We sell handling equipment to machining plants and the integrators who fit out their lines. They keep asking for a floor-standing six-axis robot arm with a double gripper, so that one visit to a machining centre takes out the finished casting and puts in the next. I expect 1,500 a year. It should cost us about €35,000 to build with the gripper but without the cabinet, which we already have: it supplies 400 V three-phase for six axes, and the customer has air at 6 bar.

It has to carry 210 kg at the flange, gripper included, with the wrist centre 2,655 mm from the base axis. The castings weigh up to 65 kg each, and it will sometimes hold two. They are 205 mm across, with an 18 mm hole near each end of both long sides, 580 mm apart. The tool flange must follow ISO 9409-1-125-6-M10, because customers swap tools. I want 80 degrees a second from the three big axes and 100 from the wrist, and it should come back to the same spot within half a millimetre.

Machines stand all round it, so there can't be a dead angle behind. It works in coolant splash and chips all day. A lost air line or a power cut must not drop a casting, and if the control fails at full speed the base axis has to be stopped mechanically. Most customers lift machines in with a 2-tonne crane, so it has to go in on that, complete.

# The design

**1. What the load asks of each axis**

The gripper takes an estimated 55 kg of the 210, leaving 155 kg for workpieces; two castings need 130. The links are 1,075 mm (lower arm) and 1,280 mm (forearm, offset 225), with the shoulder 312 mm ahead of the base axis. With the lower arm 76° forward, reach is 312 + 1,075 × sin 76° + √(1,280² + 225²) = 2,655 mm.

| Axis | Need, N m | Rated, N m | Motor and ratio |
|---|---|---|---|
| J1 | acceleration only | 3,900 (9,800 peak) | 32 N m, 165 |
| J2 | 6,800 after balancing | 6,900 | 43 N m, 201 |
| J3 | 5,700 | 5,900 | 43 N m, 192 |
| J4, J5 | about 1,150 | 1,400 | 12 N m, 186 and 152 |
| J6 | 190 | 950 | 12 N m, 117 |

The J2 and J3 needs are estimates to be tested. For J4 and J5, 155 kg hangs 558 mm from the wrist centre: 155 × 9.81 × 0.558 = 850 N m, and gripper and hand add about 300. For J6, one casting hangs off centre: 65 × 9.81 × 0.297 = 190 N m. J1's inertia at full stretch is about 4,000 kg m², so its peak torque gives 2.4 rad/s².

**2. The shoulder can't hold the arm alone**

At full reach the arm pulls about 12,800 N m on J2, against a reducer rated at 7,000. A counterweight that took 6,000 of this on a 0.6 m lever would weigh 6,000 / (9.81 × 0.6) = 1,020 kg, and the robot would be too heavy for the crane. I use springs: three, nested in a Ø310 can, pull a rod on a 245 mm lever. They give 12.8 kN with the arm upright and 24.7 kN at 76° forward, which is 24.7 × 0.245 = 6.0 kN m. Neighbouring springs are wound with opposite hands, so their coils can't interlock.

**3. Wrist motors behind the elbow**

Motors in the wrist would need no long shafts. But three at 10 kg add 30 × 9.81 × 1.28 = 380 N m to J3, which has 200 to spare. They therefore sit behind the elbow and drive three concentric tubes. Each tube ends in a sliding spline, so the wrist comes off as a unit. In the wrist, mitre gears turn the corners and three spur gears lead down to J6.

The forearm is cast aluminium A356 with 14 mm walls, because iron of that thickness would weigh 2.6 times as much. The lower arm, turret and wrist housings are ductile iron.

**4. Play goes ahead of the reducers**

Every joint turns on a bought cycloidal reducer whose own bearings carry the link. My gears all lie on its input side, where the reducer divides their play. At J1, 0.28 mm at the centre gear's 131 mm radius becomes 0.28 / 131 / 33 × 2,655 = 0.17 mm at the wrist centre. This and the price aim let me use straight mitres and leave hardened flanks unground.

**5. No dead angle, yet a hard stop**

A fixed post with a 75 mm buffer on each side would cost (54 + 48 + 150) / 360 rad = 40° of turn. Instead the turret's dog pushes a lever that swings 17.5° each way before it stops, so J1 has its full ±180°.

At full speed and load J1 carries about 5.5 kJ. Steel tubes, Ø48 with 4 mm walls, fold at an estimated 105 kN and take 4.7 kJ; the brake takes another 1.3 with 42 × 165 = 6,930 N m, but a failed control may hold it open and let the motor push on with 9,800, which adds 1.3 × 9,800 / 6,930 = 1.8 kJ. Alone, the tubes must take at least (5.5 + 1.8) / 4.7 = 1.55 times as much, with thicker walls; lever, pivot, dog and the base's lugs have to be recalculated. J2 has Ø50 tubes with 5 mm walls. All are renewed after a blow. J3 has polyurethane buffers.

**6. Coolant outside, cables inside**

The harness rises through a Ø100 pipe on the J1 axis. A raised collar and a lip seal keep coolant out of the gears, and two Ø10 holes drain the base. Sheet covers shield the big motors and the elbow, and a hood covers the air distributor.

The covers are 1.5 mm steel, laser-cut, bent and welded. Pressed covers would need a tool set for each of five shapes; whether 1,500 a year would repay them has to be costed.

Two loops of about 1 m, in the base and the pipe, take the twist of J1. A 1,420 mm conduit loop follows J4 and J5, and a rotary feed-through carries air and signals across J6. The connector panel comes out like a drawer with the first clamp on it.

**7. Castings hang on pins, not on friction**

Each station has four fingers, whose Ø16 pins enter the castings' holes. The jaws open 25 mm each. Without current the valves close the jaws, and check valves ahead of the valves hold the air in. These alone would let a torn jaw hose drop a casting, so each gripper module has one more in its closing port, which only air in the opening hose unlocks. The air shut in still closes a module with 1,600 N; J1's hardest start at full stretch asks 65 × 2.4 × 2.655 / 2 = 207 N of it, and the weight 65 × 9.81 / 2 = 319 N when the jaws close vertically. A blow on the J1 stop asks more, to be worked out with its new tubes. The stations are 594 mm apart on an aluminium beam.

**Making**

- Base, turret, arms, wrist housings and balancer can: sand-cast with cores, for the hollow links and grease rooms; mostly 1.5° of draft and 3 to 5 mm of machining stock.
- Gears: 16MnCr5, turned, hobbed or milled, case-hardened, bores ground. Blind keyways end in a run-out.
- Drive tubes: 42CrMo4 tube, with splines slotted into a run-out and induction-hardened.
- Sleeves, pins and flange: turned.
- Beam and plates: sawn and milled 6061.
- Bought: motors with brakes and encoders, reducers, bearings, seals, gripper modules, valves, connectors.

**Assembly and service**

1. Fit the J1 stop to the base and the J1 reducer and centre gear to the turret; join them from inside the base, then push the pipe up from below.
2. Fit the turret motors, J2 reducer and lower arm.
3. Build the balancer in a press and pin it in with the arm upright. Two jack bolts behind its cap hold the springs.
4. Fit the J3 drive to the forearm, and the forearm to the arm.
5. Insert the J4 and J5 tubes from the front and the J6 shaft, built up on the bench, from behind.
6. Shim the wrist on the bench and slide it on to the splines.
7. Add the wrist motors, deck, gripper, harness and covers.
8. Grease; set each joint's zero with a pin gauge in its two Ø6 holes.

**Check**

- 210 kg at 2,655 mm: reach met. Torque isn't shown: by estimate only 1.5% is spare at J2 and 3.5% at J3, so both must be summed from the drawn masses with the gripper stretched out, then tested. Brakes hold 60 × 201 = 12,060 N m at J2 and 60 × 192 = 11,520 at J3.
- Two 65 kg castings: met, 130 of 155 kg. Fit in their holes: to be tested. Swap in one visit: J6 turns the second station in; the buyer must say whether both fit inside the machines.
- Speed: J1 to J3 are set for 95, 90 and 95°/s, the wrist for 120 or more; to be tested under load.
- Half a millimetre: not shown. J1's gears alone take 0.17; play in the other trains and the reducers has to be added, and the sum tested.
- No dead angle: met, 360°.
- J1 stop: not met, 4.7 kJ against 7.3 with the brake open and the motor pushing; new tubes to be tested.
- Flange: met, six M10 on a 125 mm circle, Ø80 centring, Ø10 pin. 6 bar: met, a module's Ø63 area gives 1,870 N against the 1,600 counted on. 400 V: met, 375 V at top speed; whether the cabinet gives 16 A (J1), 21 A (J2, J3) and 8 A (each wrist motor) must be asked.
- Coolant and chips, and holding a casting without air or power or after a torn jaw hose: to be tested.
- 2-tonne crane: met on mass, not on lifting. The plan was 1,315 kg; links and gripper add up to about 1,470, 12% over. Slings from the four M20 eyebolts in the foot run into the J2 motor and the lower arm, and it would hang from below its centre of gravity and could tip. It needs a lifting frame of less than 2,000 − 1,470 = 530 kg, bolted to the foot, that clears the arm and takes the hook above that centre; the arm's pose in it has to be worked out.
- €35,000 at 1,500 a year: not costed; the parts list has to be priced before release. Unground flanks and bought reducers serve it.

Open points, and what they need:

- J3's buffers bear the drive's peak torque but no full-speed blow, so the cabinet must slow that axis ahead of them by a safety-rated limit, which still works when the motion control fails. Whether it has one must be checked.
- The springs reach about 760 MPa in shear, so they are of 1,400 MPa wire and shot-peened. They swing between 400 and 760 with the arm, and their fatigue life has to be worked out.
- J1's loops need torsion-rated cable. The wrist conduit bends to about half the usual radius, so it needs a longer loop or a more flexible conduit. Cable and conduit are wearing parts.
- Some sheet edges stay square, and two leads pass close to cut edges. So all sheets are deburred after cutting, and edge strip, which isn't drawn, is pushed on beside those leads when the harness goes in.
- The tilting housing may keep a small shrink hole at its web; the first castings must be cut open, and the web fed better if it does.

The model below doesn't have the stronger J1 stop, the lifting frame or the better wrist conduit yet. All three must be worked out, and J3's limit and the pose for lifting settled, before it is released.

design.py (build123d, millimetres) builds the pieces and their assembly, and ends with product, the parts list, where each made piece names the folder of its shop programs. Its other words: bodies: what moves as one, the first standing still; joins: how the copies of a body hold; joints: a tree, each at 0 in the pose drawn; stops: copies that meet at the end of a range; loops: pins that close a linkage; couples: gears, screws, belts and cables; followers: pushed along until they touch; springs: their two ends; order: each copy with the way it comes from, and how far; show: about six seconds of the product at work; stands: false if it is held, hung or bolted down; mounted: what a wall, door or bench holds; pushed: stays until it is moved on; yearly: how many are made in a year; spec: the ratings, loads, sizes and flows of such a product; drives: what moves each axis; tools: tool points with their payload; harnesses: wires and cables with their ends, holds and runs, cut to length. Part 1 of 5:

FILE: design.py
"""Six-axis machine-tending robot, 210 kg at 2655 mm, with splash covers and a double gripper."""

import math
from bisect import bisect
from collections import namedtuple
from dataclasses import dataclass
from functools import cache
from itertools import accumulate

from build123d import *


# ---------------------------------------------------------------- features

CUT = Mode.SUBTRACT
X, Y, Z = Vector(1, 0, 0), Vector(0, 1, 0), Vector(0, 0, 1)
PITCH = {4: 0.7, 5: 0.8, 6: 1, 8: 1.25, 10: 1.5, 12: 1.75, 16: 2, 17: 1, 20: 2.5, 25: 1.5, 30: 2, 40: 1.5}
CLEARANCE = {4: 4.5, 5: 5.5, 6: 6.6, 8: 9, 10: 11, 12: 13.5, 16: 17.5}
HEAD = {4: (7, 3), 5: (8.5, 4), 6: (10, 5), 8: (13, 6), 10: (16, 8), 12: (18, 10), 16: (24, 14)}  # cap screws: across, key

Drilled = namedtuple("Drilled", "at along d depth tap tap_depth reamed", defaults=(0, 0, False))
Seat = namedtuple("Seat", "at up d height cored lead", defaults=(0, 0))  # a round machined face or bore, from its floor up
Groove = namedtuple("Groove", "at up bore cord")  # for an O-ring in a face: squeezed 24%, filled 77%
Turned = namedtuple("Turned", "outside inside edge", defaults=((), 0.5))  # (diameter, z) with z rising; edges broken
Gear = namedtuple("Gear", "module teeth z0 z1")
Keyway = namedtuple("Keyway", "w to z0 z1")
Key = namedtuple("Key", "w h long sunk")  # DIN 6885 A
Undercut = namedtuple("Undercut", "bore d z0 z1")  # a groove in a bore: for a circlip, or for the slotting tool to run out in
Strip = namedtuple("Strip", "line z0 z1 t r")  # bent sheet: its middle line, width, thickness and inner radius


def frame(at, z=Z, x=None):
    """A place with its Z along z."""
    z = Vector(z)
    return Plane(at, x if x is not None else (Y if abs(z.X) > 0.9 else (X - z * z.X)), z).location


def z_of(place):
    return Plane(place).z_dir


def polar(r, degrees, centre=(0, 0)):
    return centre[0] + r * math.cos(math.radians(degrees)), centre[1] + r * math.sin(math.radians(degrees))


def swung(points, degrees, centre=(0, 0)):
    """An outline turned about the origin and moved to the centre."""
    return [(*polar(p[1], degrees + 90, polar(p[0], degrees, centre)), *p[2:]) for p in points]


def circle_of(place, d, count, start=0):
    return [place * Pos(*polar(d / 2, start + k * 360 / count)) for k in range(count)]


def spots(place, points):
    return [place * Pos(*p) for p in points]


def oblong(x0, x1, y0, y1, r=0):
    return [(x0, y0, r), (x1, y0, r), (x1, y1, r), (x0, y1, r)]


def corner(before, at, after):
    """Start, middle and end of the radius at a corner (x, y, r), or the corner alone."""
    p = Vector(*at[:2])
    if len(at) < 3 or not at[2]:
        return [p]
    a, b = (Vector(*before[:2]) - p).normalized(), (Vector(*after[:2]) - p).normalized()
    half = math.acos(a.dot(b)) / 2
    return [p + a * (at[2] / math.tan(half)), p + (a + b).normalized() * (at[2] / math.sin(half) - at[2]), p + b * (at[2] / math.tan(half))]


def sketch(points):
    """A face from corners (x, y) or (x, y, radius)."""
    corners = [corner(points[k - 1], p, points[(k + 1) % len(points)]) for k, p in enumerate(points)]
    edges = []
    for here, there in zip(corners, corners[1:] + corners[:1]):
        if len(here) == 3:
            edges.append(Edge.make_three_point_arc(*here))
        if (there[0] - here[-1]).length > 1e-6:
            edges.append(Edge.make_line(here[-1], there[0]))
    return Face(Wire(edges))


def drafted(outline, z0, z1, place=Location(), draft=1.5):
    """A cast boss or wall that narrows from z0 to z1."""
    face = sketch(outline)
    face = face if face.normal_at().Z * (z1 - z0) > 0 else sketch(outline[::-1])
    return Solid.extrude_taper(face, (0, 0, z1 - z0), draft).moved(place * Pos(0, 0, z0))


def prism(outline, z0, z1, place=Location()):
    face = outline if isinstance(outline, Face) else sketch(outline)
    return Solid.extrude(face, (0, 0, z1 - z0)).moved(place * Pos(0, 0, z0))


def cushioned(outline, z0, z1, r, place=Location()):
    """A cast wall whose rim is rounded on both faces."""
    wall = prism(outline, z0, z1)
    return wall.fillet(r, wall.edges().filter_by(Plane.XY)).moved(place)


def rod(d, z0, z1, place=Location()):
    return Solid.make_cylinder(d / 2, z1 - z0, Plane(place * Pos(0, 0, z0)))


def spun(outline, place=Location()):
    """An outline (radius, z, corner radius) revolved about Z of the place."""
    return Solid.revolve(sketch(outline).moved(Plane.XZ.location), 360, Axis.Z).moved(place)


def ring(bore, d, z0, z1, place=Location()):
    return spun(oblong(bore / 2, d / 2, z0, z1), place)


def contour(piece):
    """The outer and inner line of a turned piece as (radius, z), with its square outside edges broken."""
    def broken(line, way):
        line = [(d / 2, z) for d, z in line]
        if not line:
            return []
        ends = [(line[0][0] - 9 * way, line[0][1]), *line, (line[-1][0] - 9 * way, line[-1][1])]
        out = []
        for a, p, b in zip(ends, ends[1:], ends[2:]):
            u, v = (Vector(*a) - Vector(*p)).normalized(), (Vector(*b) - Vector(*p)).normalized()
            sharp = p[0] > 0 and abs(u.dot(v)) < 1e-6 and u.cross(v).Z * way < 0
            out += [(p[0] + w.X * piece.edge, p[1] + w.Y * piece.edge) for w in (u, v)] if sharp else [p]
        return out
    return broken(piece.outside, 1), broken(piece.inside, -1)


def turned(piece, place=Location()):
    outer, inner = contour(piece)
    low = [] if inner and inner[0][1] == outer[0][1] else [(0, outer[0][1])]
    high = [] if inner and inner[-1][1] == outer[-1][1] else [(0, outer[-1][1])]
    return spun(outer + high + inner[::-1] + low, place)


def groove_sizes(g):
    return g.bore - 0.7 * g.cord, g.bore + 2 * g.cord, 0.76 * g.cord


def groove(place, z, bore, cord):
    return Groove((place * Pos(0, 0, z)).position, z_of(place), bore, cord)


def cutters(cuts):
    """The solids that holes, seats and grooves take away."""
    out = []
    for c in cuts:
        if isinstance(c, Seat):
            r = c.d / 2
            mouth = [(r, c.height - c.lead), (r + c.lead, c.height), (r + c.lead, c.height + 0.5), (0, c.height + 0.5)] if c.lead else [(r, c.height), (0, c.height)]
            out.append(spun([(0, 0), (r, 0), *mouth], frame(c.at, c.up)))
        elif isinstance(c, Groove):
            inner, outer, deep = groove_sizes(c)
            out.append(ring(inner, outer, -deep, 0.5, frame(c.at, c.up)))
        else:
            thread = [(c.tap / 2, -0.5), (c.tap / 2, c.tap_depth), (c.d / 2, c.tap_depth)] if c.tap else [(c.d / 2, -0.5)]
            out.append(spun([(0, -0.5), *thread, (c.d / 2, c.depth), (0, c.depth + 0.3 * c.d)], frame(c.at, c.along)))
    return out


def drilled(places, d, depth, reamed=False):
    """Holes that go in against Z of each place."""
    return [Drilled(p.position, -z_of(p), d, depth, reamed=reamed) for p in places]


def tapped(places, size, depth):
    return [Drilled(p.position, -z_of(p), round(size - PITCH[size] + 0.01, 1), depth + 2 * PITCH[size], size, depth) for p in places]


def seat(place, z, d, height, cored=0, lead=0):
    return Seat((place * Pos(0, 0, z)).position, z_of(place), d, height, cored, lead)


def threads(holes):
    return [{"male": False, "d": h.tap, "pitch": PITCH[h.tap], "from": h.at, "to": h.at + h.along * h.tap_depth} for h in holes if isinstance(h, Drilled) and h.tap]


def stud(d, z0, z1):
    return {"male": True, "d": d, "pitch": PITCH[d], "from": [0, 0, z0], "to": [0, 0, z1]}


@dataclass
class Screws:
    """A set of cap screws: where their heads bear, and how much they clamp. Holes come in the coordinates of the piece at `own`."""
    places: list
    d: int
    length: int
    grip: float

    def seen(self, own, z=0):
        return [own.inverse() * p * Pos(0, 0, z) for p in self.places]

    def clear(self, own=Location(), more=0.5):
        return drilled(self.seen(own), CLEARANCE[self.d], self.grip + more)

    def tapped(self, own=Location(), depth=None):
        return tapped(self.seen(own, -self.grip), self.d, depth or math.ceil(self.length - self.grip + 1.5 * PITCH[self.d]))

    def sunk(self, depth, own=Location()):
        return [seat(p, 0, HEAD[self.d][0] + 2, depth) for p in self.seen(own)]

    def on(self, *owners):
        return Screws([o * p for o in owners for p in self.places], self.d, self.length, self.grip)


def backlash(module, teeth):
    """What comes off each tooth: running play, and room for the gear to grow in hardening."""
    return round(BACKLASH + GROWTH * module * teeth, 2)


def flank(module, teeth, r, thinned):
    """Half the angle that an involute tooth of 20 degrees spans at radius r."""
    pitch, involute = module * teeth / 2, lambda a: math.tan(a) - a
    base = pitch * math.cos(math.radians(20))
    return (math.pi * module / 2 - thinned) / (2 * pitch) + involute(math.radians(20)) - involute(math.acos(min(base / r, 1)))


def between_flanks(gear, root, tip, half):
    """The face between two involutes that lie half(r) degrees to each side of +X."""
    foot = max(root, gear.module * gear.teeth / 2 * math.cos(math.radians(20)))
    side = [[Vector(*polar(r, s * half(r))) for r in (root, foot, (foot + tip) / 2, tip)] for s in (1, -1)]
    edges = [Edge.make_three_point_arc(*s[1:]) for s in side] + [Edge.make_line(*s[:2]) for s in side if foot > root]
    return Face(Wire(edges + [Edge.make_line(side[0][k], side[1][k]) for k in (0, 3)]))


def tooth_gaps(gear):
    """What the hob takes from the blank of a spur gear or spline; a tooth stands on +X."""
    m, n = gear.module, gear.teeth
    face = between_flanks(gear, m * (n / 2 - 1.25), m * (n / 2 + 1) + 0.3, lambda r: 180 / n - math.degrees(flank(m, n, r, backlash(m, n))))
    gap = prism(face, gear.z0 - 0.5, gear.z1 + 0.5)
    return [gap.moved(Rot(0, 0, (k + 0.5) * 360 / n)) for k in range(n)]


def spline_groove(spline):
    """Inner and outer radius of a splined socket's groove, and half its angle at a radius."""
    m, n = spline.module, spline.teeth
    return m * (n / 2 - 1.2), m * (n / 2 + 1.2), lambda r: math.degrees(flank(m, n, r, 0))


def spline_grooves(spline):
    """What the broach takes from a splined socket; a groove lies on +X."""
    one = prism(between_flanks(spline, *spline_groove(spline)), spline.z0, spline.z1 + 0.5)
    return [one.moved(Rot(0, 0, k * 360 / spline.teeth)) for k in range(spline.teeth)]


def mitre_flank(teeth):
    """Root, middle and tip of a flank on the back cone, as (height above the pitch cone, half the gap)."""
    back = teeth * math.sqrt(2)
    pitch = MITRE_MODULE * back / 2
    radii = (pitch - MITRE_ROOT, pitch, pitch + MITRE_TIP + 1)
    points = [polar(r, math.degrees(math.pi / back - flank(MITRE_MODULE, back, r, backlash(MITRE_MODULE, teeth)))) for r in radii]
    return [(h - pitch, w) for h, w in points]


def mitre_point(teeth, h, w=0, share=1):
    """A point of the back cone, or one that share of the way out from the apex."""
    return Vector(MITRE_MODULE * teeth / 2 + h / math.sqrt(2), w, MITRE_MODULE * teeth / 2 - h / math.sqrt(2)) * share


def mitre_gaps(teeth):
    def outline(share):
        a, b = ([mitre_point(teeth, h, s * w, share) for h, w in mitre_flank(teeth)] for s in (1, -1))
        return Wire([Edge.make_three_point_arc(*a), Edge.make_line(a[2], b[2]), Edge.make_three_point_arc(*b[::-1]), Edge.make_line(b[0], a[0])])
    gap = Solid.make_loft([outline(0.6), outline(1.1)], ruled=True)
    return [gap.moved(Rot(0, 0, (k + 0.5) * 360 / teeth)) for k in range(teeth)]


def mitre_blank(teeth, hub, bores=()):
    """A mitre gear's blank, with the apex of its cones at the origin."""
    inner = 1 - MITRE_FACE * math.sqrt(2) / (MITRE_MODULE * teeth)
    cone = [mitre_point(teeth, MITRE_TIP, 0, inner), mitre_point(teeth, MITRE_TIP), mitre_point(teeth, -MITRE_ROOT - 2)]
    outside = [(round(2 * p.X, 2), round(p.Z, 2)) for p in cone]
    dish = mitre_point(teeth, -MITRE_ROOT - 1, 0, inner)
    front = [(outside[0][0] - 1, outside[0][1]), (round(2 * dish.X - 1, 2), round(dish.Z, 2)), (bores[0][0] if bores else 0, round(dish.Z, 2))]
    return Turned([*outside, (hub[0][0], outside[-1][1]), *hub], [*front, *bores])


def thread_relief(d, shoulder, way):
    """The groove in which a stud's thread runs out, so that it screws home."""
    return ring(d - 1.6 * PITCH[d], d + 1, *sorted((shoulder, shoulder + way * 2 * PITCH[d])))


def keyway(k):
    return prism(oblong(0, k.to, -k.w / 2, k.w / 2), k.z0, k.z1)


def undercut(u):
    return rod(u.d, u.z0, u.z1)


def key_place(key, d, z):
    """The floor of a shaft's keyseat, on its +X side."""
    return frame((d / 2 - key.sunk, 0, z), X, Z)


def key_outline(key):
    return oblong(-key.long / 2, key.long / 2, -key.w / 2, key.w / 2, key.w / 2)


def keyseat(key, d, z):
    return prism(key_outline(key), 0, key.h, key_place(key, d, z))


def face_line(strip, side):
    """The left (1) or right (-1) face of a bent strip, as corners with their radii."""
    points = [Vector(*p) for p in strip.line]
    ways = [(b - a).normalized() for a, b in zip(points, points[1:])]
    out = []
    for p, u, v in zip(points, ways[:1] + ways, ways + ways[-1:]):
        q = p + Z.cross(u + v) * (side * strip.t / 2 / (1 + u.dot(v)))
        turn = u.cross(v).Z * side
        out.append((q.X, q.Y, 0 if abs(turn) < 1e-9 else strip.r + strip.t * (turn < 0)))
    return out


def folded(strip):
    return prism(face_line(strip, -1) + face_line(strip, 1)[::-1], strip.z0, strip.z1)


def tab_place(strip, wall, along):
    """A foot outside one wall of a cover, at its open end."""
    a, b = (Vector(*p, strip.z0) for p in strip.line[wall:wall + 2])
    way = (b - a).normalized()
    return frame(a + way * along + way.cross(Z) * (strip.t / 2), Z, way.cross(Z))


def section(x, y0, y1, z0, z1, n, mid, slope):
    """The outline across X at x: y0 to y1 wide at height mid, z0 to z1 high. n: 2 an ellipse, 3 full, 6 nearly square; (above, below) if they differ. Both halves lean in from mid by slope, the draft."""
    y, half, edges = (y0 + y1) / 2, (y1 - y0) / 2, []
    for high, power in zip((z1 - mid, z0 - mid), n if isinstance(n, tuple) else (n, n)):
        lean = min(slope * abs(high), 0.6 * half)
        turns = [k * math.pi / 400 for k in range(401)]
        rise = [abs(math.sin(t)) ** (2 / power) if 0 < k < 400 else 0 for k, t in enumerate(turns)]
        fine = [Vector(x, y + (half - lean * r) * math.copysign(abs(math.cos(t)) ** (2 / power), math.cos(t)), mid + high * r) for t, r in zip(turns, rise)]
        run = [0, *accumulate((b - a).length for a, b in zip(fine, fine[1:]))]
        spots = [(bisect(run, s := run[-1] * k / 12) - 1, s) for k in range(1, 12)]
        points = [fine[0], *(fine[i] + (fine[i + 1] - fine[i]) * ((s - run[i]) / (run[i + 1] - run[i])) for i, s in spots), fine[-1]]
        ways = [Vector(0, -lean, way * high).normalized() * (run[-1] / 12) for way in (1, -1)]
        edges.append(Edge.make_spline(points, ways, parameters=list(range(13)), scale=False))
    return Wire(edges)


def even(rows):
    """Rows at even steps, on curves that pass through the given ones and never overshoot them: a loft through uneven sections bulges."""
    flat = [(*r[:5], *(r[5] if isinstance(r[5], tuple) else (r[5], r[5])), r[6]) for r in rows]
    steps = [math.hypot(b[0] - a[0], max(abs(v - u) for u, v in zip(a[1:5], b[1:5]))) for a, b in zip(flat, flat[1:])]
    rates = [[(v - u) / h for u, v in zip(a, b)] for a, b, h in zip(flat, flat[1:], steps)]
    slopes = [rates[0], *([2 * p * q / (p + q) if p * q > 0 else 0 for p, q in zip(a, b)] for a, b in zip(rates, rates[1:])), rates[-1]]
    out, count = [], 24
    for i in range(count):
        s, k = i * sum(steps) / (count - 1), 0
        while k < len(steps) - 1 and s > steps[k]:
            s, k = s - steps[k], k + 1
        t, h = s / steps[k], steps[k]
        r = [(1 + 2 * t) * (1 - t) ** 2 * a + t * (1 - t) ** 2 * h * p + t * t * (3 - 2 * t) * b + t * t * (t - 1) * h * q for a, b, p, q in zip(flat[k], flat[k + 1], slopes[k], slopes[k + 1])]
        out.append((*r[:5], (r[5], r[6]), r[7]))
    return out


def body(rows, at, wall=0, draft=1.5):
    """A smooth solid along X of the plane, through rows (x, y0, y1, z0, z1, n, mid); with a wall, the room inside it."""
    slope = lambda k, i: (rows[min(k + 1, len(rows) - 1)][i] - rows[max(k - 1, 0)][i]) / (rows[min(k + 1, len(rows) - 1)][0] - rows[max(k - 1, 0)][0])
    inset = [(r[0], *(r[i] + wall * math.hypot(1, slope(k, i)) * (1 if i % 2 else -1) for i in range(1, 5)), *r[5:]) for k, r in enumerate(rows)]
    return Solid.make_loft([at * section(*r, math.tan(math.radians(draft))) for r in even(inset)])


# ---------------------------------------------------------------- sizes: skeleton

J2_OUT, J2_UP = 312, 670
LOWER_ARM, ELBOW_OFFSET, FOREARM, WRIST_LENGTH = 1075, 225, 1280, 235
DIP, GRIPPER_TURN = 27, 37
J2_FORWARD, J2_BACK, J3_DOWN, J3_UP, J5_SWING = 76, 60, 56, 170, 125  # J3 against the lower arm: with J2, 362 degrees against the horizon
OVERRUN = 1  # from a software limit to its buffer

ARM = Pos(0, J2_OUT, J2_UP)
ELBOW = ARM * Pos(0, 0, LOWER_ARM) * Rot(-DIP, 0, 0)
WRIST = ELBOW * Pos(0, FOREARM, ELBOW_OFFSET)
HAND = WRIST * Rot(DIP, 0, 0)
TOOL = HAND * Pos(0, 0, -WRIST_LENGTH) * Rot(0, 0, GRIPPER_TURN)

RIGHT, LEFT = frame((0, 0, 0), X), frame((0, 0, 0), -X)  # sketches on RIGHT are (y, z)
AHEAD, BEHIND = frame((0, 0, 0), Y), frame((0, 0, 0), -Y)  # sketches on BEHIND are (x, z)
DOWN = frame((0, 0, 0), -Z)
J3_UP_ARM = Pos(0, 0, LOWER_ARM)
J4_AHEAD, J4_BEHIND = Pos(0, 0, ELBOW_OFFSET) * AHEAD, Pos(0, 0, ELBOW_OFFSET) * BEHIND

STOCK = 4  # machining stock on castings
LIGHT_PRESS, PRESS, DRIVEN, TIGHT = 0.012, 0.02, 0.04, 0.09  # on the diameter: small and large journals, pins and bushes, cable pipe and bearing plate
CLOSE, SLIP = 0.03, 0.06  # play of ground and of turned pilots
THIN, SHEET, PANEL_THICK, PLATE = 1.52, 3.04, 4.76, 6.35

# ---------------------------------------------------------------- sizes: motors and reducers

Motor = namedtuple("Motor", "square flange corner spigot circle bolt bolt_length length cap_d cap shaft_d shaft key rotor_d rotor sockets")
MAIN_MOTOR = Motor(174, 18, 226, 114.3, 200, 12, 35, 225, 90, 45, 32, 55, Keyway(10, 19, 12, 50), 100, 130, ((-18, 195, 26), (16, 248, 15)))
ARM_MOTOR = MAIN_MOTOR._replace(length=270, rotor=175, sockets=((-18, 195, 26), (16, 293, 15)))  # the same frame with a longer stack, for J2 and J3
WRIST_MOTOR = Motor(130, 14, 165, 110, 145, 8, 25, 175, 76, 41, 24, 46, Keyway(8, 15, 10, 42), 70, 95, ((-12, 148, 21), (14, 195, 15)))
SOCKET_UP, SOCKET_REACH = 20, 22  # swivel sockets: axis above the motor's flat, mouth from the swivel

Reducer = namedtuple("Reducer", "d flange pilot back nose carrier face hollow ratio")  # z = 0 is the case's flange, the carrier's face is at +z
J1_REDUCER = Reducer(500, 40, 440, 25, 70, 380, 85, 172, 33)
J2_REDUCER = Reducer(395, 40, 345, 45, 78, 300, 95, 56, 201)
J3_REDUCER = Reducer(370, 26, 320, 52, 62, 280, 78, 56, 192)
J4_REDUCER = Reducer(260, 40, 210, 30, 55, 180, 63, 62, 57)
J5_REDUCER = Reducer(238, 22, 196, 8, 90, 150, 95, 54, 57)
J6_REDUCER = Reducer(222, 22, 182, 20, 36, 150, 43, 40, 57)

BASE_TOP, CHEEK_FACE, ELBOW_FACE, FOREARM_END, J5_FLANGE, J6_FACE = 200, 30, 192, 985, 157, 172
TURRET_FOOT = BASE_TOP + J1_REDUCER.face
J1_CASE = Pos(0, 0, TURRET_FOOT) * DOWN
J2_CASE = ARM * LEFT * Pos(0, 0, CHEEK_FACE)
J3_CASE, J3_CARRIER = (link * LEFT * Pos(0, 0, ELBOW_FACE) for link in (ELBOW, ARM * J3_UP_ARM))
J4_CASE = ELBOW * J4_AHEAD * Pos(0, 0, FOREARM_END)
J5_CASE, J5_CARRIER = (link * LEFT * Pos(0, 0, -J5_FLANGE) for link in (HAND, WRIST))
J6_CASE, J6_CARRIER = (link * DOWN * Pos(0, 0, J6_FACE) for link in (HAND, HAND * Rot(0, 0, GRIPPER_TURN)))
ARM_J2_SEAT, ARM_J3_SEAT, HUB_WALL = CHEEK_FACE + J2_REDUCER.face, ELBOW_FACE + J3_REDUCER.face, 28
NECK_SEAT, J5_SEAT = FOREARM - FOREARM_END - J4_REDUCER.face, J5_FLANGE - J5_REDUCER.face

# O-rings in the faces that the carriers are bolted to, each in its link's coordinates. They lie outside the carriers' crank holes, through which the old grease leaves
FACE_SEALS = [groove(Location(), BASE_TOP, 280, 3), groove(RIGHT, -ARM_J2_SEAT, 210, 3), groove(J3_UP_ARM * RIGHT, -ARM_J3_SEAT, 190, 3),
              groove(BEHIND, NECK_SEAT, 128, 3), groove(RIGHT, J5_SEAT, 142, 2), groove(DOWN, WRIST_LENGTH - J6_FACE - J6_REDUCER.face, 75, 3)]


def bolt_ring(unit, z, circle, count, d, length, grip, way=Location()):
    return Screws(circle_of(unit * Pos(0, 0, z) * way, circle, count, 180 / count), d, length, grip)


J1_CASE_BOLTS = bolt_ring(J1_CASE, J1_REDUCER.flange, 472, 24, 12, 60, J1_REDUCER.flange)
J1_CARRIER_BOLTS = bolt_ring(J1_CASE, J1_REDUCER.face + HUB_WALL, 320, 18, 16, 50, HUB_WALL)
J2_CASE_BOLTS = bolt_ring(J2_CASE, J2_REDUCER.flange, 372, 24, 12, 60, J2_REDUCER.flange)
J2_CARRIER_BOLTS = bolt_ring(J2_CASE, J2_REDUCER.face + HUB_WALL, 250, 18, 16, 50, HUB_WALL)
J3_CASE_BOLTS = bolt_ring(J3_CASE, J3_REDUCER.flange, 347, 24, 12, 50, J3_REDUCER.flange)
J3_CARRIER_BOLTS = bolt_ring(J3_CARRIER, J3_REDUCER.face + HUB_WALL, 230, 18, 16, 50, HUB_WALL)
J4_CASE_BOLTS = bolt_ring(J4_CASE, J4_REDUCER.flange, 234, 16, 10, 60, J4_REDUCER.flange)
J4_CARRIER_BOLTS = bolt_ring(J4_CASE, J4_REDUCER.face + 19, 158, 12, 10, 35, 19)
J5_CASE_BOLTS = bolt_ring(J5_CASE, -13, 218, 16, 8, 50, J5_REDUCER.flange + 13, DOWN)
J5_CARRIER_BOLTS = bolt_ring(J5_CARRIER, 10, 126, 12, 10, 100, J5_REDUCER.face - 10, DOWN)
J6_CASE_BOLTS = bolt_ring(J6_CASE, J6_REDUCER.flange, 204, 16, 8, 35, J6_REDUCER.flange)
FLANGE_BOLTS = bolt_ring(J6_CARRIER, J6_REDUCER.face + 9, 104, 12, 10, 25, 9)

# ---------------------------------------------------------------- sizes: gearing

BACKLASH, GROWTH = 0.06, 0.0005
MITRE_MODULE, MITRE_FACE, MITRE_TIP, MITRE_ROOT = 4, 10, 3.2, 4.2
TUBE_KEY, SMALL_KEY, LARGE_KEY = Key(5, 5, 18, 3), Key(6, 6, 20, 3.5), Key(8, 7, 25, 4)  # the tubes' is shallow for their walls, and backs up press fits that carry 190 N m or more of 75 at most
FLOAT = 0.5  # beside a floating bearing
RACEWAY = 1.4  # depth of the balls' track in a 7204
Bearing = namedtuple("Bearing", "bore d width")
B6822, B6012, B6912, B6909, B6005, B6003 = (Bearing(*b) for b in ((110, 140, 16), (60, 95, 18), (60, 85, 13), (45, 68, 12), (25, 47, 12), (17, 35, 10)))
B7909, B7908, B7204 = (Bearing(*b) for b in ((45, 68, 12), (40, 62, 12), (20, 47, 14)))
LockNut = namedtuple("LockNut", "d across high")
SMALL_NUT, LARGE_NUT, STUB_NUT = LockNut(17, 28, 8.7), LockNut(25, 38, 10.5), LockNut(40, 56, 12)
LIP_SEALS = {"Pipe seal": (105, 130, 12), "J4 shaft seal": (75, 95, 10), "J5 shaft seal": (55, 68, 8), "J6 shaft seal": (28, 35, 4), "Front tube seal": (60, 85, 8),
             "J5 stub seal": (38, 62, 7), "Cross sleeve seal": (55, 68, 8)}  # shaft, bore, width


def hub_keyway(key, bore, z0, z1):
    return Keyway(key.w, bore / 2 + key.h - key.sunk + 0.3, z0, z1)


def motor_keyway(motor, z0, z1):
    return Keyway(motor.key.w, motor.key.to + 0.3, z0, z1)


def centres(a, b):
    return a.module * (a.teeth + b.teeth) / 2


def meshed(first, teeth, second, other_teeth, mitre=False):
    """The second gear's place, turned so that its teeth lie in the gaps of the first."""
    def angle(own, other):
        p = (own.inverse() * other * Pos(0, 0, 10 * mitre)).position
        return math.degrees(math.atan2(p.Y, p.X))
    way = 1 if mitre or z_of(first).dot(z_of(second)) > 0 else -1
    return second * Rot(0, 0, (angle(second, first) + (way * angle(first, second) * teeth + 180) / other_teeth) % (360 / other_teeth))


# J1: pinion, centre gear and cable pipe
TABLE_D, TABLE_RIM, TABLE_ROOF, TABLE_TOP, J1_PAD = 660, 325, 363, 385, 440
COLLAR_TOP = 395  # a cast collar sheds coolant from the pipe's seal, whose back stands just above it
PIPE_SEAL_BACK, PIPE_TOP, ARCH_TOP = COLLAR_TOP + 1, COLLAR_TOP + 8, 560
CENTRE_TEETH, J1_PINION_TEETH = Gear(2.5, 105, 0, 25), Gear(2.5, 21, 80, 109)
CENTRE_GEAR = Turned([(267.5, 0), (267.5, 25)], [(B6822.d - PRESS, 0), (B6822.d - PRESS, 14), (215, 14), (215, 25)])
J1_PINION = Turned([(57.5, 8), (57.5, 60), (45, 60), (45, 80), (57.5, 80), (57.5, 109)], [(32, 8), (32, 55), (9, 55), (9, 99), (15, 99), (15, 109)])
J1_PINION_RUN_OUT = Undercut(MAIN_MOTOR.shaft_d, 41, MAIN_MOTOR.shaft - 4, MAIN_MOTOR.shaft)
J1_PINION_KEYWAY = motor_keyway(MAIN_MOTOR, 8, J1_PINION_RUN_OUT.z0 + 1)
CENTRE_GEAR_AT = Pos(0, 0, 333)
CENTRE_GEAR_SCREWS = bolt_ring(CENTRE_GEAR_AT, 14, 176, 6, 8, 25, 14)
PIPE_SEAT, PIPE_FOOT = 116, BASE_TOP - HUB_WALL  # the pipe goes in last, from below; it steps down to the bearings, which it slides through wet with retaining compound, and again to the seal
PIPE = Turned([(122, PIPE_FOOT - 6), (122, PIPE_FOOT), (PIPE_SEAT + TIGHT, PIPE_FOOT), (PIPE_SEAT + TIGHT, BASE_TOP - 4), (114, BASE_TOP), (114, 308),
               (B6822.bore - CLOSE, 308), (B6822.bore - CLOSE, 346), (105, 356), (105, PIPE_TOP - 4), (103.5, PIPE_TOP)], [(100, PIPE_FOOT - 6), (100, PIPE_TOP)])
J1_MOTOR = Pos(*polar(centres(CENTRE_TEETH, J1_PINION_TEETH), 10), J1_PAD) * DOWN
J1_ROTOR = meshed(CENTRE_GEAR_AT, CENTRE_TEETH.teeth, J1_MOTOR, J1_PINION_TEETH.teeth)
J2_PAD, J3_PAD = 54, -100
J2_MOTOR, J3_MOTOR = ARM * frame((J2_PAD, 0, 0), -X, -Z), ELBOW * frame((J3_PAD, 0, 0), -X, -Z)
MAIN_MOTORS, MAIN_ROTORS = [J1_MOTOR, J2_MOTOR, J3_MOTOR], [J1_ROTOR, J2_MOTOR, J3_MOTOR]
DRAW_BOLT = Screws([Pos(0, 0, 99)], 8, 60, 99 - MAIN_MOTOR.shaft)
PINION_WEB = 52
PINION_BOLT = Screws([Pos(0, 0, PINION_WEB)], 8, 25, PINION_WEB - WRIST_MOTOR.shaft)

# Elbow gearbox: J4, J5 and J6 in turn
CASE_FACE, MOTOR_FACE = 118, 140
WHEEL_TEETH, WHEEL_Y = [Gear(2, n, 0, 20) for n in (85, 80, 74)], (-66, -90, -114)  # they step down, so that each pinion passes the wheels behind its own
PINION_TEETH = [Gear(2, n, MOTOR_FACE + y - 1, MOTOR_FACE + y + 21) for n, y in zip((26, 30, 36), WHEEL_Y)]
PINION_SPOTS = [polar(centres(w, p), a) for w, p, a in zip(WHEEL_TEETH, PINION_TEETH, (120, 0, 240))]
PINION_TIPS = [g.module * (g.teeth + 2) for g in PINION_TEETH]
PINION_BORE = [(24, 8), (24, WRIST_MOTOR.shaft), (9, WRIST_MOTOR.shaft), (9, PINION_WEB)]  # a bolt draws the web against the end of the motor's shaft
PINIONS = [Turned([(44, 8), (44, g.z0), (d, g.z0), (d, g.z1)] + [(42, g.z1), (42, PINION_WEB)] * (g.z1 < PINION_WEB), PINION_BORE + [(18, PINION_WEB), (18, g.z1)] * (g.z1 > PINION_WEB))
           for g, d in zip(PINION_TEETH, PINION_TIPS)]
PINION_RUN_OUT = Undercut(WRIST_MOTOR.shaft_d, 32.5, WRIST_MOTOR.shaft - 4, WRIST_MOTOR.shaft)
PINION_KEYWAY = motor_keyway(WRIST_MOTOR, 8, PINION_RUN_OUT.z0 + 1)
WHEEL_TIPS = [g.module * (g.teeth + 2) for g in WHEEL_TEETH]
# The wheels stand on each other through their bearings, between forearm and motor plate. A lip seal on each hub keeps the grease from the bearing ahead of it and out of the forearm
J4_HUB, J4_RECESS, J5_HUB = 43, 22, 34
J4_BEARING_Y, J5_BEARING_Y = WHEEL_Y[0] + J4_HUB, WHEEL_Y[1] + J5_HUB
WHEELS = [Turned([(WHEEL_TIPS[0], 0), (WHEEL_TIPS[0], 20), (75, 20), (75, J4_HUB - 3), (71, J4_HUB)], [(B6909.d - LIGHT_PRESS, 0), (B6909.d - LIGHT_PRESS, J4_RECESS), (60 - PRESS, J4_RECESS), (60 - PRESS, J4_HUB)]),
          Turned([(WHEEL_TIPS[1], 0), (WHEEL_TIPS[1], 20), (55, 20), (55, J5_HUB - 2), (52, J5_HUB)], [(45 - PRESS, 0), (45 - PRESS, J5_HUB)]),
          Turned([(32, -4), (32, 0), (WHEEL_TIPS[2], 0), (WHEEL_TIPS[2], 20)], [(25 - PRESS, -4), (25 - PRESS, 20)])]
PULLER_HOLES = drilled(circle_of(DOWN, 115, 3, 60), 17.5, 21)
WHEEL_KEYWAYS = [hub_keyway(TUBE_KEY, *hub) for hub in ((60, 0, J4_HUB), (45, 0, J5_HUB), (25, -4, 20))]
TUBES_AT = ELBOW * J4_AHEAD
WHEELS_AT = [TUBES_AT * Pos(0, 0, y) for y in WHEEL_Y]
MOTOR_PLATE_AT = ELBOW * J4_BEHIND * Pos(0, 0, CASE_FACE)
MOTOR_PLATE, PLATE_CIRCLE = MOTOR_FACE - CASE_FACE, 206
WRIST_MOTORS = [MOTOR_PLATE_AT * Pos(*p, MOTOR_PLATE) * Rot(0, 0, a) * DOWN for p, a in zip(PINION_SPOTS, (180, 270, 90))]
WRIST_ROTORS = [meshed(w, wheel.teeth, m, pinion.teeth) for w, wheel, m, pinion in zip(WHEELS_AT, WHEEL_TEETH, WRIST_MOTORS, PINION_TEETH)]
PLATE_SCREWS = Screws(spots(MOTOR_PLATE_AT * Pos(0, 0, 13), [polar(PLATE_CIRCLE / 2, a + s) for a in (60, 180, 300) for s in (-13, 13)]), 8, 30, 13)
PLATE_DOWELS = spots(MOTOR_PLATE_AT, [polar(PLATE_CIRCLE / 2, a) for a in (60, 300)])
COVER_LEFT, COVER_RIGHT, COVER_SPACER = -125, 219, 4
PLATE_LEFT, PLATE_RIGHT = COVER_LEFT + THIN / 2 + COVER_SPACER, COVER_RIGHT - THIN / 2 - COVER_SPACER
MOTOR_PLATE_OUTLINE = [(PLATE_LEFT, -160, 28), (20, -176, 20), (70, -176, 12), (70, -95, 15), (95, -67, 15), (186, -67, 10), (186, -204, 12), (PLATE_RIGHT, -204, 12), (PLATE_RIGHT, -40, 20),
                       (177, -10, 20), (177, 67, 15), (96, 67, 15), (62, 100, 40), (12, 116, 15), (12, 167, 8), (PLATE_LEFT, 167, 28)]

# Drive tubes, measured from J3. Each ends in a hardened splined socket with a funnel, which slides on the J4 reducer's input or on a stub of the wrist: both come off with the tubes left in place.
# The splines carry torque only: the outer tube has a bearing there, the others a ground pilot on their stubs. All three lie in the J4 reducer's grease, which the bearing plate's seal holds in
TUBE_SPLINES = [Gear(1, 52, 915, 948), Gear(1, 34, 844, 876), Gear(1, 17, 796, 822)]
TUBE_RUN_OUTS = [Undercut(s.teeth - 2, s.teeth + 3, s.z0 - 2, s.z0 + 1) for s in TUBE_SPLINES]
J5_PILOT, J6_PILOT, FRONT_BEARING_Y, FRONT_SEAL_Y = 38, 20, 917, 932
J6_TUBE_D, J6_NOSE = LIP_SEALS["J6 shaft seal"][0], 26.5  # the inner tube slides in through its seal: the nose carries the grease ways under the lip, and a cone opens it
TUBES = [Turned([(60 + PRESS, -43), (60 + PRESS, J4_BEARING_Y + B6012.width), (63, J4_BEARING_Y + B6012.width), (63, FRONT_BEARING_Y), (60 + LIGHT_PRESS, FRONT_BEARING_Y), (60 + LIGHT_PRESS, 944), (57.5, 948)],
                [(50, -43), (50, 945.5), (55, 948)], 0.4),
         Turned([(45 + PRESS, -90), (45 + PRESS, J5_BEARING_Y + B6909.width), (47, J5_BEARING_Y + B6909.width), (47, 905)],
                [(36, -90), (35, -88), (35, -81), (32, -81), (32, 873), (J5_PILOT, 876), (J5_PILOT, 902), (43, 905)], 0.4),
         Turned([(25 + LIGHT_PRESS, -130), (25 + LIGHT_PRESS, -90), (J6_TUBE_D, -86), (J6_TUBE_D, 820), (J6_NOSE, 823), (J6_NOSE, 844)],
                [(15, -130), (15, 819.5), (J6_PILOT, 822), (J6_PILOT, 841), (23.5, 844)], 0.4)]
TUBE_KEYS = [(TUBE_KEY, 60, -33), (TUBE_KEY, 45, -79), (TUBE_KEY, 25, -104)]
GREASE_WAYS = [[], *(drilled([Rot(0, 0, a) * frame((d / 2, 0, y), X) for a in (0, 180)], 4, 7) for d, y in ((47, 881), (J6_NOSE, 826)))]  # past the pilots
J4_SPLINE = TUBE_SPLINES[0]._replace(z0=-66, z1=-36)
PLATE_SEAT, PLATE_SHOULDER = 196, 928
BEARING_PLATE = Turned([(120, 916), (120, PLATE_SHOULDER), (PLATE_SEAT - 1, PLATE_SHOULDER), (PLATE_SEAT + TIGHT, 930), (PLATE_SEAT + TIGHT, 940)], [(B6912.d, 916), (B6912.d, 940)])
PLATE_PULLER_HOLES = tapped(circle_of(Pos(0, 0, 940), 103, 2), 8, 14)

# Wrist gearing. Each mitre gear stands against a shim that is chosen to set its mesh, and a lock nut clamps it there with its bearings
LARGE_TEETH, SMALL_TEETH, SPUR_TEETH = 19, 14, Gear(2, 28, 76, 96)
SHIM, JOURNAL = 1, B7204.bore + LIGHT_PRESS
LARGE_FRONT, LARGE_BACK, LARGE_BORE, SMALL_BACK, CROSS_BACK = 42, 71, 30, 48, 37
LARGE_MITRE = mitre_blank(LARGE_TEETH, [(56, 60), (50, 60), (50, LARGE_BACK)], [(46, LARGE_FRONT), (LARGE_BORE - LIGHT_PRESS, LARGE_FRONT), (LARGE_BORE - LIGHT_PRESS, LARGE_BACK)])  # its fit carries 270 N m of 75
SMALL_MITRE = mitre_blank(SMALL_TEETH, [(36, 44), (32, 44), (32, SMALL_BACK)], [(B7204.bore - LIGHT_PRESS, SMALL_BACK)])  # 160 N m of 53
SMALL_FRONT = SMALL_MITRE.inside[-2][1]
SMALL_STUD = [(SMALL_NUT.d, 13), (SMALL_NUT.d, 25), (JOURNAL, 25)]
LARGE_STUD = [(LARGE_NUT.d, 30), (LARGE_NUT.d, LARGE_FRONT + 1), (LARGE_BORE + LIGHT_PRESS, LARGE_FRONT + 1)]
SMALL_MITRE_KEY, LARGE_MITRE_KEY, SPUR_KEY = (SMALL_KEY, B7204.bore, 37), (LARGE_KEY, LARGE_BORE, 57.5), (SMALL_KEY, B7204.bore, 83)

# The stub shafts, measured back from the wrist centre, are built up on the bench in a sleeve that slides into the neck and has jacking threads.
# The J5 stub is one with its mitre gear, and runs in two preloaded bearings; the J6 stub runs in a preloaded pair in that gear's hub, and in a bush at the far end
J5_SPLINE, J6_SPLINE, HOB_RUN_OUT = TUBE_SPLINES[1]._replace(z0=407, z1=432), TUBE_SPLINES[2]._replace(z0=463, z1=481), 12


def splined_end(s, shank):
    """The end of the shank, which is the pilot; the neck in which the hob runs out; the spline's blank and its lead-in."""
    tip, neck, z = s.module * (s.teeth + 2), s.module * (s.teeth - 3), s.z0 - HOB_RUN_OUT
    return [(shank, z - 2), (tip, z - 1), (tip, z), (neck, z), (neck, s.z0), (tip, s.z0), (tip, s.z1 - 1.5), (tip - 3, s.z1)]


PAIR_FRONT = SMALL_BACK + SHIM
PAIR_BACK = PAIR_FRONT + 2 * B7204.width
STUB_FRONT, STUB_REAR, STUB_THREAD_END, STUB_SEAL, STUB_BUSH = 87, 196, 221, 230, 416
STUB_NUT_Z, STUB_SHANK, STUB_BORE, BUSH_SEAT = STUB_REAR + B7908.width, J5_PILOT - CLOSE, 25, 26
J5_STUB = mitre_blank(LARGE_TEETH, [(60, STUB_FRONT - SHIM), (B7909.bore + LIGHT_PRESS, STUB_FRONT - SHIM), (B7909.bore + LIGHT_PRESS, 100), (44, 102), (44, STUB_REAR - SHIM), (B7908.bore + LIGHT_PRESS, STUB_REAR - SHIM),
                                    (B7908.bore + LIGHT_PRESS, STUB_NUT_Z), (STUB_NUT.d, STUB_NUT_Z + 1), (STUB_NUT.d, STUB_THREAD_END), (STUB_SHANK, STUB_THREAD_END + 1), *splined_end(J5_SPLINE, STUB_SHANK)],
                      [(B7204.d, PAIR_BACK), (40, PAIR_BACK), (40, PAIR_BACK + 2.5), (STUB_BORE, PAIR_BACK + 2.5), (STUB_BORE, STUB_BUSH - 1), (BUSH_SEAT, STUB_BUSH), (BUSH_SEAT, J5_SPLINE.z1)])._replace(edge=0.3)
J6_STUB = Turned([*SMALL_STUD, (JOURNAL, PAIR_BACK + SHIM), (23, PAIR_BACK + SHIM), (23, STUB_BUSH - 3), (J6_PILOT - CLOSE, STUB_BUSH - 3), *splined_end(J6_SPLINE, J6_PILOT - CLOSE)], edge=0.3)
CIRCLIP, CIRCLIP_GROOVE = 1.75, Undercut(B7204.d, 49.5, SMALL_BACK - 1.85, SMALL_BACK)  # DIN 472 47x1.75; a shim takes up the play between it and the pair
STUBS_AT = WRIST * BEHIND
SLEEVE_SEAT, SLEEVE_LAND, SLEEVE_COLLAR, COLLAR_D, COLLAR_THICK, SLEEVE_END = 90, 172, 222, 112, 4, NECK_SEAT - 1.5
STUB_SLEEVE = Turned([(80, 84), (80, SLEEVE_LAND - 8), (SLEEVE_SEAT - 1, SLEEVE_LAND - 3), (SLEEVE_SEAT - CLOSE, SLEEVE_LAND), (SLEEVE_SEAT - CLOSE, SLEEVE_COLLAR), (COLLAR_D, SLEEVE_COLLAR),
                      (COLLAR_D, SLEEVE_COLLAR + COLLAR_THICK), (76, SLEEVE_COLLAR + COLLAR_THICK), (76, SLEEVE_END)],
                     [(B7909.d, 84), (B7909.d, STUB_FRONT + B7909.width), (57, STUB_FRONT + B7909.width), (57, STUB_REAR), (B7908.d, STUB_REAR), (B7908.d, SLEEVE_END)])
COLLAR_CIRCLE = 101
STUB_SLEEVE_SCREWS = bolt_ring(STUBS_AT, SLEEVE_COLLAR + COLLAR_THICK, COLLAR_CIRCLE, 6, 5, 16, COLLAR_THICK)

# Each cross shaft is one with its mitre gear, and runs in a preloaded pair in a sleeve of its own: the upper in the wrist body, the lower in the tilting housing. The spur gear overhangs
CASE_WALL, CASE_FLOOR, CASE_RIM, GEAR_COVER = 65, 74, 99, 12.7
CROSS_INNER, CROSS_SPACER = CROSS_BACK + SHIM, 5
CROSS_SHOULDER = CROSS_INNER + B7204.width
CROSS_OUTER = CROSS_SHOULDER + CROSS_SPACER
SPUR_HUB, CROSS_THREAD, CROSS_TIP = CROSS_OUTER + B7204.width + SHIM, SPUR_TEETH.z1 - 1, 106
CROSS_SHAFT = mitre_blank(SMALL_TEETH, [(30, CROSS_BACK), (JOURNAL, CROSS_BACK), (JOURNAL, CROSS_THREAD), (SMALL_NUT.d, CROSS_THREAD), (SMALL_NUT.d, CROSS_TIP)])
SPUR = Turned([(36, SPUR_HUB), (36, SPUR_TEETH.z0), (60, SPUR_TEETH.z0), (60, SPUR_TEETH.z1)], [(B7204.bore - LIGHT_PRESS, SPUR_HUB), (B7204.bore - LIGHT_PRESS, SPUR_TEETH.z1)])
SPUR_STEP = centres(SPUR_TEETH, SPUR_TEETH)


def cross_sleeve(*outside):
    return Turned(outside, [(B7204.d, CROSS_INNER), (B7204.d, CROSS_SHOULDER), (40, CROSS_SHOULDER), (40, CROSS_OUTER), (B7204.d, CROSS_OUTER), (B7204.d, outside[-1][1])], 0.3)


UPPER_SEAT, UPPER_COLLAR, LOWER_SEAT, LOWER_FLANGE, LOWER_EARS = 56, 45, 62, 69, 39
UPPER_SLEEVE = cross_sleeve((61, CROSS_INNER), (61, UPPER_COLLAR), (UPPER_SEAT + DRIVEN, UPPER_COLLAR), (UPPER_SEAT + DRIVEN, 60), (55, 62), (55, 73), (53, 75))  # pressed in from inside, so the mitre's thrust seats it
LOWER_SLEEVE = cross_sleeve((LOWER_SEAT - 1, CROSS_INNER), (LOWER_SEAT - CLOSE, 40), (LOWER_SEAT - CLOSE, LOWER_FLANGE), (96, LOWER_FLANGE), (96, CASE_FLOOR))  # wider than the mitre gear: it slides in with its shaft built up
LOWER_OVAL = [(52, 0, 8), (0, 41, 32), (-52, 0, 8), (0, -41, 32)]
LOWER_AXIS = Pos(0, 0, -2 * SPUR_STEP) * LEFT
LOWER_SLEEVE_SCREWS = Screws(circle_of(HAND * LOWER_AXIS * Pos(0, 0, CASE_FLOOR), 2 * LOWER_EARS, 2), 6, 16, CASE_FLOOR - LOWER_FLANGE)

# The idler's rib lies between its outer rings; the inner rings and two shims fill the pin from its shoulder to the cover
IDLER_SHIM = 2
IDLER_STACK = [CASE_RIM - k * (B6003.width + IDLER_SHIM) for k in (2, 1)]
IDLER_FLOOR, IDLER_RIB = IDLER_STACK[0] - 2, IDLER_STACK[1] - IDLER_SHIM
IDLER = Turned([(60, SPUR_TEETH.z0), (60, SPUR_TEETH.z1)], [(B6003.d - LIGHT_PRESS, SPUR_TEETH.z0), (B6003.d - LIGHT_PRESS, IDLER_RIB), (31, IDLER_RIB), (31, IDLER_STACK[1]),
                                                            (B6003.d - LIGHT_PRESS, IDLER_STACK[1]), (B6003.d - LIGHT_PRESS, SPUR_TEETH.z1)])
IDLER_PIN = Turned([(12 + DRIVEN, CASE_WALL), (12 + DRIVEN, IDLER_FLOOR), (22, IDLER_FLOOR), (22, IDLER_STACK[0]), (B6003.bore, IDLER_STACK[0]), (B6003.bore, CASE_RIM - FLOAT), (12 - PRESS, CASE_RIM - FLOAT), (12 - PRESS, 107)])
UPPER_CROSS = meshed(STUBS_AT, SMALL_TEETH, HAND * LEFT, SMALL_TEETH, True)

IDLER_AT = meshed(UPPER_CROSS, SPUR_TEETH.teeth, HAND * Pos(0, 0, -SPUR_STEP) * LEFT, SPUR_TEETH.teeth)
LOWER_CROSS = meshed(IDLER_AT, SPUR_TEETH.teeth, HAND * LOWER_AXIS, SPUR_TEETH.teeth)
J6_INPUT = meshed(LOWER_CROSS, SMALL_TEETH, HAND * Pos(0, 0, -2 * SPUR_STEP) * DOWN, SMALL_TEETH, True)
J5_INPUT = meshed(STUBS_AT, LARGE_TEETH, WRIST * RIGHT, LARGE_TEETH, True)
KEYS_AT = {"Key": [TUBES_AT * key_place(*k) for k in TUBE_KEYS], "Large key": [J5_INPUT * key_place(*LARGE_MITRE_KEY)],
           "Small key": [own * key_place(*k) for own, k in ((STUBS_AT, SMALL_MITRE_KEY), (UPPER_CROSS, SPUR_KEY), (LOWER_CROSS, SPUR_KEY), (J6_INPUT, SMALL_MITRE_KEY))]}

# ---------------------------------------------------------------- sizes: wrist housings and tool flange

NECK_D, NECK_FLATS, KNUCKLE_D = 124, 100, 136
GEAR_CASE, GEAR_FACE = [(-62, -149, 12), (62, -149, 12), (62, 52, 30), (-62, 52, 30)], oblong(-70, 70, -149.5, 60)
GEAR_COVER_AT = HAND * RIGHT * Pos(0, 0, -CASE_RIM - GEAR_COVER)
COVER_ROW = 47
COVER_SPOTS = [(y, z) for y in (COVER_ROW, -COVER_ROW) for z in (28, -30, -88, -136)]  # longer screws in the last three also hold the conduit's bracket
GEAR_COVER_SCREWS = Screws([p * DOWN for p in spots(GEAR_COVER_AT, COVER_SPOTS)], 6, 25, GEAR_COVER)
J5_COVER_AT = J5_CASE * DOWN
J5_COVER = Turned([(238, 0), (238, 13), (198, 13), (196, 28), (188, 36), (172, 41), (140, 44)], [(196, 0), (196, 9), (181, 9), (178, 26), (166, 33), (140, 36), (0, 36)])
FLANGE_AT, END_CAP_D = TOOL * DOWN, 62
TOOL_FLANGE = Turned([(212, -29), (212, -8), (160, -8), (160, 0)], [(186, -29), (186, -25), (150, -25), (150, -20), (END_CAP_D, -20), (END_CAP_D, -8), (80, -8), (80, 0)])  # ISO 9409-1-125-6-M10
TOOL_CIRCLE = 125
TOOL_PIN = TOOL * Pos(TOOL_CIRCLE / 2, 0)

# ---------------------------------------------------------------- sizes: balancer

CAN_X, TRUNNION_Y, CAN_BOSS, LUG = -190, -327, 163, 44
LEVER, LEVER_ANGLE = 245, 186
EYE_SPOT = polar(LEVER, LEVER_ANGLE)
TRUNNION, EYE = Vector(CAN_X, TRUNNION_Y, J2_UP), (ARM * Pos(CAN_X, *EYE_SPOT)).position
CAN_AT, ROD_AT = (frame(p, (EYE - TRUNNION).normalized(), X) for p in (TRUNNION, EYE))
CAN_D, CAN_BORE, CAN_BACK, CAN_FRONT = 310, 276, -222, 270
Spring = namedtuple("Spring", "wire d coils free step")  # step: how far its seats stand above the outer spring's
# Three nested springs of hot-coiled 51CrV4, 58 N/mm: 12.8 kN with the arm upright; 24.7 kN and 6,000 N m at full reach. Shear runs from 400 to 760 MPa at most; they stay 51 mm from solid, and 16 with the stop crushed
NESTED = [Spring(22, 270, 5.75, 665, 0), Spring(18, 218, 7.25, 655, 4), Spring(15, 174, 8.75, 610, 8)]
SPRING_WIRE = "51CrV4, hardened, tempered and shot-peened, 1400 MPa"
SPRING_SEAT, END_THICK = -3, 12


def spring_seats(z, way, top):
    """Steps from the outer seat at z inward; each centres a spring."""
    return [(s.d - 2 * s.wire - 2, z + way * h) for s, up in zip(NESTED, [s.step for s in NESTED[1:]] + [top]) for h in (s.step, up)]


END_PLATE = Turned([*spring_seats(SPRING_SEAT, -1, 14)[::-1], (CAN_BORE - 0.3, SPRING_SEAT), (CAN_BORE - 0.3, 0), (320, 0), (320, END_THICK - 2), (316, END_THICK)], [(64, SPRING_SEAT - 14), (64, END_THICK)])
END_PLATE_AT = CAN_AT * Pos(0, 0, CAN_FRONT)
END_PLATE_SCREWS = bolt_ring(END_PLATE_AT, END_THICK, 297, 12, 10, 30, END_THICK)
BUSH_FACE, WIPER = 32, (50, 60, 7)
GUIDE_BUSH = Turned([(64 - SLIP, -85), (64 - SLIP, END_THICK), (100, END_THICK), (100, BUSH_FACE)], [(50, -85), (50, 13), (54, 13), (54, 25), (WIPER[1], 25), (WIPER[1], BUSH_FACE)])  # with a grease chamber behind the wiper
BUSH_SCREWS = bolt_ring(END_PLATE_AT, BUSH_FACE, 84, 4, 6, 35, BUSH_FACE - END_THICK)
EYE_R, EYE_WIDE, EYE_SHANK, ROD_THREAD, ROD_END, ROD_TAIL = 42, 50.8, 78, 30, -543, 56
ROD = Turned([(ROD_THREAD, ROD_END - ROD_TAIL), (ROD_THREAD, ROD_END), (50 - SLIP, ROD_END), (50 - SLIP, -EYE_SHANK), (ROD_THREAD, -EYE_SHANK), (ROD_THREAD, -EYE_SHANK + 34)], edge=1.5)
ROD_PIN = frame((EYE_WIDE / 2, 0, 22 - EYE_SHANK), X)  # keeps the springs' twist from unscrewing the rod; the maker drills it through both once the rod is tight
PLATE_HUB, ROD_NUT = 20, 30
SPRING_PLATE = Turned([(224, -18), (256, -6), (256, 0), *spring_seats(0, 1, PLATE_HUB)], [(80, -18), (80, 0), (30.5, 0), (30.5, PLATE_HUB)], 1)
SPRING_AT = ROD_AT * Pos(0, 0, ROD_END - PLATE_HUB)
SPRING_FITTED = CAN_FRONT + SPRING_SEAT - (EYE - TRUNNION).length - ROD_END + PLATE_HUB
CAP_D, CAP = 170, 7.94
CAP_OUTLINE = oblong(-CAP_D / 2, CAP_D / 2, -CAP_D / 2, CAP_D / 2, CAP_D / 2)
CAP_AT = CAN_AT * Pos(0, 0, CAN_BACK) * DOWN
CAP_SCREWS = Screws(circle_of(CAP_AT * Pos(0, 0, CAP), 130, 2), 6, 20, CAP)
LUG_FACE = CAN_BOSS + 3 + LUG
PINS_AT = [Pos(TRUNNION) * RIGHT, Pos(TRUNNION) * LEFT]
PIN_SEAT = LUG_FACE - 12
TRUNNION_PIN = Turned([(40 - SLIP, 143), (40 - SLIP, CAN_BOSS + 2.2), (50 - SLIP, CAN_BOSS + 2.2), (50 - SLIP, PIN_SEAT), (98, PIN_SEAT), (98, PIN_SEAT + 9)], edge=1)
PIN_SCREWS = bolt_ring(Location(), PIN_SEAT + 9, 76, 4, 8, 25, 9)
CLEVIS_AT, CLEVIS_GAP, CLEVIS = Pos(CAN_X, *EYE_SPOT) * LEFT, 56, 110
EYE_PIN = Turned([(40 - SLIP, -CLEVIS / 2), (40 - SLIP, CLEVIS / 2 - 2), (72, CLEVIS / 2 - 2), (72, CLEVIS / 2 + 6)], edge=1)
EYE_PIN_SCREWS = bolt_ring(ARM * CLEVIS_AT, CLEVIS / 2 + 6, 57, 2, 6, 20, 8)

# ---------------------------------------------------------------- sizes: links

# Turret: the round table runs out into a nose under the cheek and a wing under the left lug
WING_LEFT, WING_FRONT, WING_SLANT, TABLE_EDGE, ROOT_BLEND = -412, 215, 10, 20, 24
WING_BACK = Rot(0, 0, -WING_SLANT) * BEHIND


def off_table(x, degrees, r):
    """A corner at x on the line that leaves the round table's rim at that angle."""
    return x, (TABLE_D / 2 - x * math.cos(math.radians(degrees))) / math.sin(math.radians(degrees)), r


RIM_FROM, RIM_STEP = 270 - WING_SLANT, 38
TABLE = [*[(*polar(TABLE_D / 2 / math.cos(math.radians(RIM_STEP)), RIM_FROM + k * RIM_STEP), TABLE_D / 2) for k in (1, 3)], off_table(145, RIM_FROM + 4 * RIM_STEP, 30),
         (145, 356, 55), (62, 416, 45), (-50, 416, 45), (-90, 318, 50), (WING_LEFT, WING_FRONT, 60), off_table(WING_LEFT, RIM_FROM, 45)]
LUG_EYE = 72
RIB = [(150, 350), (150, 768), (86, 864), (52, 792, 80), (-60, 765, 500), (-210, 747, 600), (TRUNNION_Y - LUG_EYE, J2_UP + LUG_EYE - 2, LUG_EYE - 1), (TRUNNION_Y - LUG_EYE, 648, LUG_EYE - 1), (-312, 510, 250), (-268, 350)]
PEDESTAL = [(95, 350), (362, 350), (380, 450, 80), (470, 540), (J2_OUT, J2_UP), (115, 620)]
# Left lug: height, back and front, inner and outer side, fullness, widest line
LUG_ROWS = [(345, -268, 80, 296, 407, (3.4, 2.3), 378), (382, -268, 62, 300, 406, (3.4, 2.3), 378), (400, -270, 10, 322, 404, (3.4, 2.5), 378), (435, -280, -42, 340, 402, (3.4, 2.8), 378),
            (500, -310, -106, 352, 400, 3.2, 378), (590, -360, -188, 358, 398, 3.2, 378), (660, -394, -252, 360, 396, 3.2, 378), (690, -388, -276, 362, 394, 3.2, 378)]
CRADLE, CRADLE_WALL = [(-335, 345), (-335, 590), (-262, 472, 150), (-76, 472, 24), (-76, 392, 52), (10, 372), (10, 345)], 26  # sweeps from the left lug under the can, and down into the table's rim

# Lower arm: height above J2, back and front, right and left, fullness, widest line. Its hollow back clears the balancer while the rear stop folds
ARM_PLANE, ARM_WALL = Plane((0, 0, 0), Z, -X), 11
ARM_ROWS = [(0, -190, 190, 94, 268, 7, 200), (100, -162, 184, 90, 322, 7, 235), (200, -120, 180, 88, 362, 7, 275), (340, -80, 178, 90, 366, 7, 280),
            (480, -70, 178, 114, 366, 7, 280), (640, -68, 178, 158, 371, 7, 280), (780, -78, 178, 203, 386, 7, 280), (880, -106, 178, 233, 400, 7, 298),
            (980, -152, 177, 240, 398, 7, 308), (1075, -176, 174, 242, 378, 7, 308)]
CORE_HOLES, CORE_HOLE_D = [(58, 336), (46, 758)], 50
J2_DOG, J2_DOG_ANGLE, J2_DOG_D, J2_DOG_TIP = 262, 62, 56, 32
J3_DOG, J3_DOG_ANGLE, J3_DOG_D, J3_DOG_TIP = 230, 305, 70, -148
DOG_DEEP = 60
BUFFER_D, BUFFER, J2_BUFFER_X, J3_BUFFER_X = 63, 25, 0, -172  # J3's are polyurethane: 16 MPa at the drive's peak torque
# J1 and J2 run into steel tubes that fold, and are renewed afterwards. J2's have the thicker wall, so that the lower arm stops short of the balancer.
# Each is pushed on a foam buffer, which stands proud and takes a slow touch
CORE_D, J1_BUFFER, J2_BUFFER = 40, 75, 50
J1_CRUSH_D, J1_CRUSH, J2_CRUSH_D, J2_CRUSH, STARTER_WALL = 48, 70, 50, 48, 3
STOP_LUG = BUFFER_D / 2 + 1

# Forearm: distance ahead of J3, right and left, bottom and top, fullness, widest line
FOREARM_PLANE, FOREARM_WALL = Plane((0, 0, 0), Y, Z), 14
FOREARM_ROWS = [(-80, -104, 128, -150, 329, (2.8, 4), 190), (30, -110, 144, -164, 334, (2.8, 4), 190), (120, -112, 147, -128, 338, (2.8, 4), 190),
                (200, -112, 142, -60, 341, (2.8, 4), 195), (290, -110, 128, 10, 344, (2.7, 3.5), 205), (400, -106, 114, 60, 346, (2.6, 3), 215),
                (550, -103, 103, 92, 347, 2.5, 222), (780, -106, 106, 99, 349, 2.4, 225), (880, -116, 116, 101, 349, 2.15, 225), (955, -123, 123, 102, 348, 2, 225)]
